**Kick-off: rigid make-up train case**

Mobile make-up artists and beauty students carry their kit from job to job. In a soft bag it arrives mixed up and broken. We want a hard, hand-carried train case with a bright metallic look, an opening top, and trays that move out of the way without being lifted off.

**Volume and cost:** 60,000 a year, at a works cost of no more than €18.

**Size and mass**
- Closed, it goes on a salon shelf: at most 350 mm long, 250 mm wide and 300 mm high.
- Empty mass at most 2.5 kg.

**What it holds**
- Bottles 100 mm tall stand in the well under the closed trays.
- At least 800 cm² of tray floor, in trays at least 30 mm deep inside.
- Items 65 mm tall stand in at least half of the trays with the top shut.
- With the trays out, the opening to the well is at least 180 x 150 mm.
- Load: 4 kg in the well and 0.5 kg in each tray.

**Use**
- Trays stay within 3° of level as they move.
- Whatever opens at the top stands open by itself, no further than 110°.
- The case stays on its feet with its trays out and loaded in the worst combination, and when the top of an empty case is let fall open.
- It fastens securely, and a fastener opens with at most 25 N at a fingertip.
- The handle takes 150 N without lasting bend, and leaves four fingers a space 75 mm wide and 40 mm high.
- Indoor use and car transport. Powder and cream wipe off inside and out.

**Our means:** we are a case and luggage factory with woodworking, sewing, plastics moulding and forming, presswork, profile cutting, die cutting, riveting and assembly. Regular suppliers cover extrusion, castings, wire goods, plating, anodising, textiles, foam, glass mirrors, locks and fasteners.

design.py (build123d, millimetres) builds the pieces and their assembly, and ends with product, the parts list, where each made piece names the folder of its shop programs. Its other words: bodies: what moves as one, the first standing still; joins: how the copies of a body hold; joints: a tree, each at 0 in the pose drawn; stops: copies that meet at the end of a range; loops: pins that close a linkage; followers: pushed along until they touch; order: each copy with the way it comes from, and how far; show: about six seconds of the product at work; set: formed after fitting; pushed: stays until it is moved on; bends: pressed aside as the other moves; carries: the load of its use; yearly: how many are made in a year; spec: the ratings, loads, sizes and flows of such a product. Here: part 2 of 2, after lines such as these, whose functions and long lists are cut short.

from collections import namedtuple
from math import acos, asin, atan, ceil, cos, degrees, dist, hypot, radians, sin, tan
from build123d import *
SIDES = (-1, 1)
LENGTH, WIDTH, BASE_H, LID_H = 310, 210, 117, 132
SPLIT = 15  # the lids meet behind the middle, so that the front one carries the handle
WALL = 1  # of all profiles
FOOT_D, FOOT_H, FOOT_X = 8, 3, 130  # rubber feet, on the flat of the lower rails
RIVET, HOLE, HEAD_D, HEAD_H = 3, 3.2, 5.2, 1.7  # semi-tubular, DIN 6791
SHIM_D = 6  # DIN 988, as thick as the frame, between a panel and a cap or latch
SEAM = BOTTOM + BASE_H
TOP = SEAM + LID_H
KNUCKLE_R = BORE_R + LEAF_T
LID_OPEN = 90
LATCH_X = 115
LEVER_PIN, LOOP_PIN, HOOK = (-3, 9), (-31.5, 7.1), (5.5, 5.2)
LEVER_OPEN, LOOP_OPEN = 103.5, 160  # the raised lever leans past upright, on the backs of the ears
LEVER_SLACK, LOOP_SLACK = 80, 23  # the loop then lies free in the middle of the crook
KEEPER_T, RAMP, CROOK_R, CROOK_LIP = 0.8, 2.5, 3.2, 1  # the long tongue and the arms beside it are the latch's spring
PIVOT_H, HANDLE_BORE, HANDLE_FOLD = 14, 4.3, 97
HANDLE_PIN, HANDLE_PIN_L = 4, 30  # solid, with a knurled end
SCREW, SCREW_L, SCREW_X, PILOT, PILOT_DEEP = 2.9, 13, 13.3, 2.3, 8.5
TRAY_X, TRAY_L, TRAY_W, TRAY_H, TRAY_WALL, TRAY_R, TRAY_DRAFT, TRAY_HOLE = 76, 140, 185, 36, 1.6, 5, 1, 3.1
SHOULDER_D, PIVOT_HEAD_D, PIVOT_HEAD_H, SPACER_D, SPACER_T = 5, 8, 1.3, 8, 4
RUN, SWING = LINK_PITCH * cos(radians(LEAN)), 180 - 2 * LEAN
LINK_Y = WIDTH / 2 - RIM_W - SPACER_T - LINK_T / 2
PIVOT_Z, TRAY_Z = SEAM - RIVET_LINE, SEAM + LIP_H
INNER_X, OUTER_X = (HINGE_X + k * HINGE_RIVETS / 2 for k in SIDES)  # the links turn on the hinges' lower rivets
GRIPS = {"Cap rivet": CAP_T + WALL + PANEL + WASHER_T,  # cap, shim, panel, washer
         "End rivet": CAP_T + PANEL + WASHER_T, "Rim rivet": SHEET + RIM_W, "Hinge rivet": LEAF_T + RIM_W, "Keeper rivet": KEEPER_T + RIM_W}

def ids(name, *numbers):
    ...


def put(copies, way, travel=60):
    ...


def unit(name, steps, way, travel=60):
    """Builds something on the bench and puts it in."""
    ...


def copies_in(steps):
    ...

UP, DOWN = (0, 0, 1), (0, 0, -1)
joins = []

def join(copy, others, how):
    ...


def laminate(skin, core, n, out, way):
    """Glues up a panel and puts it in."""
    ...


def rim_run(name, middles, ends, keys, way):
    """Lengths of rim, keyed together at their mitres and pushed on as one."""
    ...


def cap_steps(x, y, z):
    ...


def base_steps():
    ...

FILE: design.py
def lid_steps(n, y, name, top_rim, split_rims):
    out, inward, top, wall = (0, y, 0), (0, -y, 0), f"{name} top skin-1", f"Lid wall skin-{n}"
    steps = [*laminate(top, f"{name} top", 1, UP, UP), put(ids("Rail", n + 2), out), *laminate(wall, "Lid wall", n, out, DOWN)]
    rims, fittings = [f"{name} left rim-1", f"{name} right rim-1"], []
    join(top, [f"Rail-{n + 2}", top_rim], "glue")
    join(wall, [f"Rail-{n + 2}", f"Lid rim-{n}"], "glue")
    for k, (x, hand) in enumerate(zip(SIDES, ("left", "right")), 1):
        way, skin, corner = (x, 0, 0), f"{name} {hand} skin-1", 2 * n - 2 + k
        angles, rivets = [f"Lid upright-{corner}", f"{name} angle-{k}"], ids("Rim rivet", 2 * corner - 1, 2 * corner)
        steps += [*laminate(skin, f"{name} end", k, way, way), put(angles, way)]
        fittings += [*cap_steps(x, y, 1), put(ids("Rim plate", corner), way), put(rivets, way)]
        join(skin, [*angles, rims[k - 1], split_rims[k - 1]], "glue")
        for rivet, rim in zip(rivets, (split_rims[k - 1], rims[k - 1])[::x * y]):
            join(rivet, [rim], "stake")
        join(angles[0], [wall], "glue")
        join(angles[1], [top], "glue")
    steps += rim_run(f"{name} lower run", ids("Lid rim", n), rims, ids("Corner key", 2 * n + 3, 2 * n + 4), DOWN)
    return steps + rim_run(f"{name} split run", [top_rim], split_rims, ids("Corner key", 2 * n + 7, 2 * n + 8), inward) + fittings


bodies, joints, loops, stops = {"base": []}, [], [], []


def hinge(name, on, copies, at, axis, **more):
    bodies[name] = copies
    joints.append({"name": name, "type": "hinge", "on": on, "moves": name, "at": at, "axis": axis, **more})

def stack_steps(n, x, name):
    """Two trays on three links a side. The links are riveted to the empty base, through the hinges, and the trays to the links from outside."""
    lower, upper = f"{name} lower tray", f"{name} upper tray"
    trays, axis = {lower: ids("Lower tray", n), upper: ids("Upper tray", n)}, (0, x, 0)
    walls, tiers = [], {tray: [put(list(trays[tray]), UP, 100)] for tray in trays}
    for k, (y, side) in enumerate(zip(SIDES, ("front", "rear")), 1):
        m, h, out, inward = 2 * n - 2 + k, 2 * k - 1 + (x * y > 0), (0, y, 0), (0, -y, 0)
        walls += unit(f"hinge {h}", [{"put": ids("Base leaf", h)}, put(ids("Lid leaf", h), UP), put(ids("Hinge pin", h), (-y, 0, 0), 45)], out)
        join(f"Base leaf-{h}", [f"Hinge pin-{h}", f"Inner pivot-{m}", f"Outer pivot-{m}"], "stake")
        for pivot, *rings in ((f"Inner pivot-{m}", f"Short link-{m}", f"Spacer-{4 * n - 4 + k}"), (f"Outer pivot-{m}", f"Wave washer-{m}", f"Long link-{m}", f"Spacer-{4 * n - 2 + k}")):
            walls += unit(f"{pivot} with its link", [{"put": [pivot]}, *[put([ring], out, 20) for ring in rings]], inward, 30)
        pivots = {lower: ids("Tray pivot", *range(6 * n - 6 + k, 6 * n + 1, 2)), upper: ids("Tray pivot", 4 * n + 8 + k, 4 * n + 10 + k)}
        tiers[lower].append(put(ids("Short link", m + 4), out))
        for tray in trays:
            tiers[tray].append(put(pivots[tray], out))
            join(trays[tray][0], pivots[tray], "stake")
            trays[tray] += pivots[tray]

        def point(start, tier, foot=0):
            return (x * (start - (tier - foot) * RUN), y * LINK_Y, PIVOT_Z + tier * TRAY_H)

        long, low, high = (name if k == 1 else f"{name} long link"), f"{name} {side} low link", f"{name} {side} high link"
        drive = {"range": [0, SWING], "after": {"front lid": LID_OPEN, "rear lid": LID_OPEN}, "holds_by": [f"Wave washer-{m}", f"Long link-{m}"]} if k == 1 else {}
        hinge(long, "base", ids("Long link", m), point(OUTER_X, 0), axis, **drive)
        for tier, tray in enumerate(trays, 1):
            if k == 1:
                hinge(tray, long, trays[tray], point(OUTER_X, tier), axis)
            else:
                loops.append({"between": [long, tray], "at": point(OUTER_X, tier), "axis": axis})
        hinge(low, "base", ids("Short link", m), point(INNER_X, 0), axis)
        hinge(high, lower, ids("Short link", m + 4), point(OUTER_X, 1, 1), axis)
        loops.extend([{"between": [low, lower], "at": point(INNER_X, 1), "axis": axis}, {"between": [high, upper], "at": point(OUTER_X, 2, 1), "axis": axis}])
    stops.extend([{"joint": name, "at": 0, "between": [f"Upper tray-{n}", f"Lower tray-{n}"]}, {"joint": name, "at": SWING, "between": [f"Lower tray-{n}", f"Base end rim-{n}"]}])
    return walls, tiers[lower] + tiers[upper]


front_lid = lid_steps(1, -1, "Front", "Latch rim-1", ["Left-hand split rim-1", "Right-hand split rim-1"]) + [put(ids("Shim", 17, 18), UP)]
rear_lid = lid_steps(2, 1, "Rear", "Keeper rim-1", ["Right-hand split rim-2", "Left-hand split rim-2"]) + [
    put(ids("Keeper", 1, 2), UP), put(ids("Keeper rivet", 1, 2, 3, 4), UP)]
LATCHES = ("left", "right")
SLACKENED, UNLATCHED = ({f"{side} {name}": angle for side in LATCHES for name, angle in zip(("lever", "loop"), angles)}
                        for angles in ((LEVER_SLACK, LOOP_SLACK), (LEVER_OPEN, LOOP_OPEN)))
hanging = []
for n, (y, name, steps) in enumerate(zip(SIDES, ("front lid", "rear lid"), (front_lid, rear_lid)), 1):
    leaves, rivets = ids("Lid leaf", 2 * n - 1, 2 * n), ids("Hinge rivet", *range(4 * n - 3, 4 * n + 1))
    hinge(name, "base", copies_in(steps) + leaves + rivets, (0, y * (WIDTH / 2 + KNUCKLE_R), SEAM), (-y, 0, 0), range=[0, LID_OPEN], after=UNLATCHED)
    stops += [{"joint": name, "at": 0, "between": [f"Lid rim-{n}", f"Base rim-{n}"]}, {"joint": name, "at": LID_OPEN, "between": [f"Lid leaf-{2 * n}", f"Base leaf-{2 * n}"]}]
    hanging += [*unit(name, steps, UP, 150), put(rivets, (0, y, 0))]  # the lid's leaves hang back on their pins while it is set on
    join(f"Lid rim-{n}", rivets, "stake")

# The levers and the handle are pinned on the bench, and then fixed to the front lid. The loops are pinned last, to the raised levers
bow = [{"put": ["Bow half-1"]}, put(["Bow half-2"], (0, 1, 0)), put(["Grip-1"], DOWN)]
join("Bow half-1", ["Bow half-2"], "glue")
join("Grip-1", ids("Bow half", 1, 2), "snap")
hinge("handle", "front lid", copies_in(bow), (0, 0, TOP + PIVOT_H), (1, 0, 0), range=[-HANDLE_FOLD, HANDLE_FOLD], holds_by="posed")
stops += [{"joint": "handle", "at": HANDLE_FOLD, "between": ["Bow half-1", "Front top skin-1"]}, {"joint": "handle", "at": -HANDLE_FOLD, "between": ["Bow half-2", "Rear top skin-1"]}]
for n, x in enumerate(SIDES, 1):
    lever, loop = f"{LATCHES[n - 1]} lever", f"{LATCHES[n - 1]} loop"
    # Shut, the loop's pull holds the lever on its seat, past centre; slack, it is free to fall back
    hinge(lever, "front lid", [f"Latch lever-{n}", f"Lever pin-{n}"], (x * LATCH_X, SPLIT + LEVER_PIN[0], TOP + LEVER_PIN[1]), (-1, 0, 0), range=[0, LEVER_OPEN], holds_by="hand")
    # The loop does not turn all round, but from the keeper over to the lid
    hinge(loop, lever, [f"Latch loop-{n}", f"Loop pin-{n}"], (x * LATCH_X, SPLIT + LOOP_PIN[0], TOP + LOOP_PIN[1]), (1, 0, 0))
    stops += [{"joint": lever, "at": at, "between": [f"Latch lever-{n}", f"Latch base-{n}"]} for at in (0, LEVER_OPEN)]
    join(f"Latch base-{n}", ids("Rim rivet", 11 - n, 13 - n), "stake")
    join("Keeper rim-1", ids("Keeper rivet", 2 * n - 1, 2 * n), "stake")
    join(f"Lever pin-{n}", [f"Latch lever-{n}"], "stake")
    join(f"Loop pin-{n}", [f"Latch loop-{n}"], "stake")
    join(f"Handle pin-{n}", [f"Handle bracket-{n}"], "press")
    front_lid += unit(f"latch {n}", [{"put": ids("Latch base", n)}, put(ids("Latch lever", n), UP), put(ids("Lever pin", n), (1, 0, 0), 25)], UP)
    hanging += [{"put": ids("Latch loop", n), "path": [(0, 2 * CROOK_R, 0), (0, 0, 40)]}, put(ids("Loop pin", n), (1, 0, 0), 28)]
    bow += [put(ids("Handle bracket", n), DOWN), put(ids("Handle pin", n), (1, 0, 0), 35)]
    bodies["front lid"] += [f"{name}-{n}" for name in ("Latch base", "Handle bracket", "Handle pin")]
fasteners = [put(ids("Rim rivet", 9, 10, 11, 12), DOWN, 150), put(ids("Handle screw", 1, 2, 3, 4), DOWN, 150)]
bodies["front lid"] += copies_in(fasteners)
front_lid += unit("handle", bow, UP) + fasteners
(left_links, left_trays), (right_links, right_trays) = stack_steps(1, -1, "left trays"), stack_steps(2, 1, "right trays")
order = base_steps() + left_links + right_links + left_trays + right_trays + hanging


def made(names, material, finish, **more):
    return {name: {"folder": name.lower().replace(" ", "_").replace("-", "_"), "material": material, "finish": finish, **more} for name in names}


CORES = ["Floor", "Base wall", "Base end", "Lid wall", "Front top", "Rear top", "Front end", "Rear end"]

LID_ENDS = ["Front left", "Front right", "Rear left", "Rear right"]
product = {
    "name": "Cosmetic train case",
    "yearly": 60000,

    "pieces": {
        **made([f"{name} skin" for name in CORES[:6] + LID_ENDS], "ABS", "aluminium"),  # metallised sheet
        **made([f"{name} board" for name in CORES], "MDF", "MDF"),
        **made([f"{name} lining" for name in CORES], "PVC", "black plastic"),
        **made([f"{name} rim" for name in ["Base", "Base end", "Lid", "Latch", "Keeper", "Left-hand split", "Right-hand split"] + LID_ENDS], "aluminium 6063-T6", "aluminium"),
        **made(["Rail", "Base upright", "Lid upright", "Bottom angle", "Front angle", "Rear angle"], "aluminium 6063-T6", "aluminium"),
        **made(["Corner key"], "galvanised steel DX51D", "zinc steel"),
        **made(["Corner cap", "Rim plate", "Latch base", "Latch lever"], "steel DC01", "chrome"),
        **made(["Base leaf", "Lid leaf"], "structural steel S355", "chrome", folder="leaf"),
        **made(["Keeper"], "stainless spring steel 301", "stainless steel", flexible=True),
        **made(["Latch loop"], "stainless steel 304", "stainless steel"),  # soft wire, which takes the tight eyes
        **made(["Hinge pin"], "bolt steel 23MnB4", "nickel", set=True),
        **made(["Lever pin", "Loop pin", "Tray pivot", "Inner pivot", "Outer pivot"], "cold-heading steel C10C", "nickel", set=True),
        **made(["Handle bracket", "Bow half"], "ABS", "chrome"),
        **made(["Grip"], "ABS", "black plastic"),
        **made(["Lower tray", "Upper tray"], "HIPS", "black plastic"),
        **made(["Long link", "Short link"], "steel DC01", "nickel"),
        **{name: {"bought": f"semi-tubular rivet DIN 6791, {RIVET} x {ceil(grip + 2)}, set on {grip:.1f}", "material": "cold-heading steel C10C", "finish": "nickel", "set": True}
           for name, grip in GRIPS.items()},
        "Washer": {"bought": "ISO7089 M3"},
        "Wave washer": {"bought": "DIN137 M5"},
        "Foot": {"bought": f"FOOT {FOOT_D}x{FOOT_H}", "finish": "light grey plastic"},
        "Shim": {"bought": f"shim ring DIN 988, {RIVET} x {SHIM_D} x {WALL}", "material": "steel DC01", "finish": "zinc steel"},
        "Handle screw": {"bought": f"TAPPING {SCREW}x{SCREW_L}"},
        "Handle pin": {"bought": f"knurled pin, {HANDLE_PIN} x {HANDLE_PIN_L}", "material": "free-cutting steel 11SMnPb30", "finish": "zinc steel"},
        "Spacer": {"bought": f"nylon spacer M5, {SPACER_D} x {SPACER_T}", "material": "PA6", "finish": "black plastic"},
    },
    "bodies": bodies, "joins": joins, "joints": joints, "loops": loops, "stops": stops, "order": order,
    # The keeper guides the loop while it is hooked; a finger lifts it off and lays it on
    "followers": [{"joint": f"{side} loop", "between": [f"Latch loop-{n}", f"Keeper-{n}"], "pushed": True} for n, side in enumerate(LATCHES, 1)],
    "bends": [[f"Keeper-{n}", f"Latch loop-{n}"] for n in (1, 2)],
    "carries": [{"on": ["Floor lining-1"], "newtons": 40}, *[{"on": [tray], "newtons": 5} for tray in ids("Lower tray", 1, 2) + ids("Upper tray", 1, 2)]],
    # The size is taken over the frame, without hinges and rivet heads
    "spec": {"size": [LENGTH, WIDTH, None], "loads": [{"on": "Grip-1", "newtons": 150, "way": UP}]},
    "show": [
        {"move": SLACKENED | {"handle": HANDLE_FOLD}, "seconds": 1},
        {"move": UNLATCHED, "seconds": 0.7},
        {"move": {"front lid": LID_OPEN, "rear lid": LID_OPEN}, "seconds": 1.8},
        {"move": {"left trays": SWING, "right trays": SWING}, "seconds": 2.5},
    ],
}
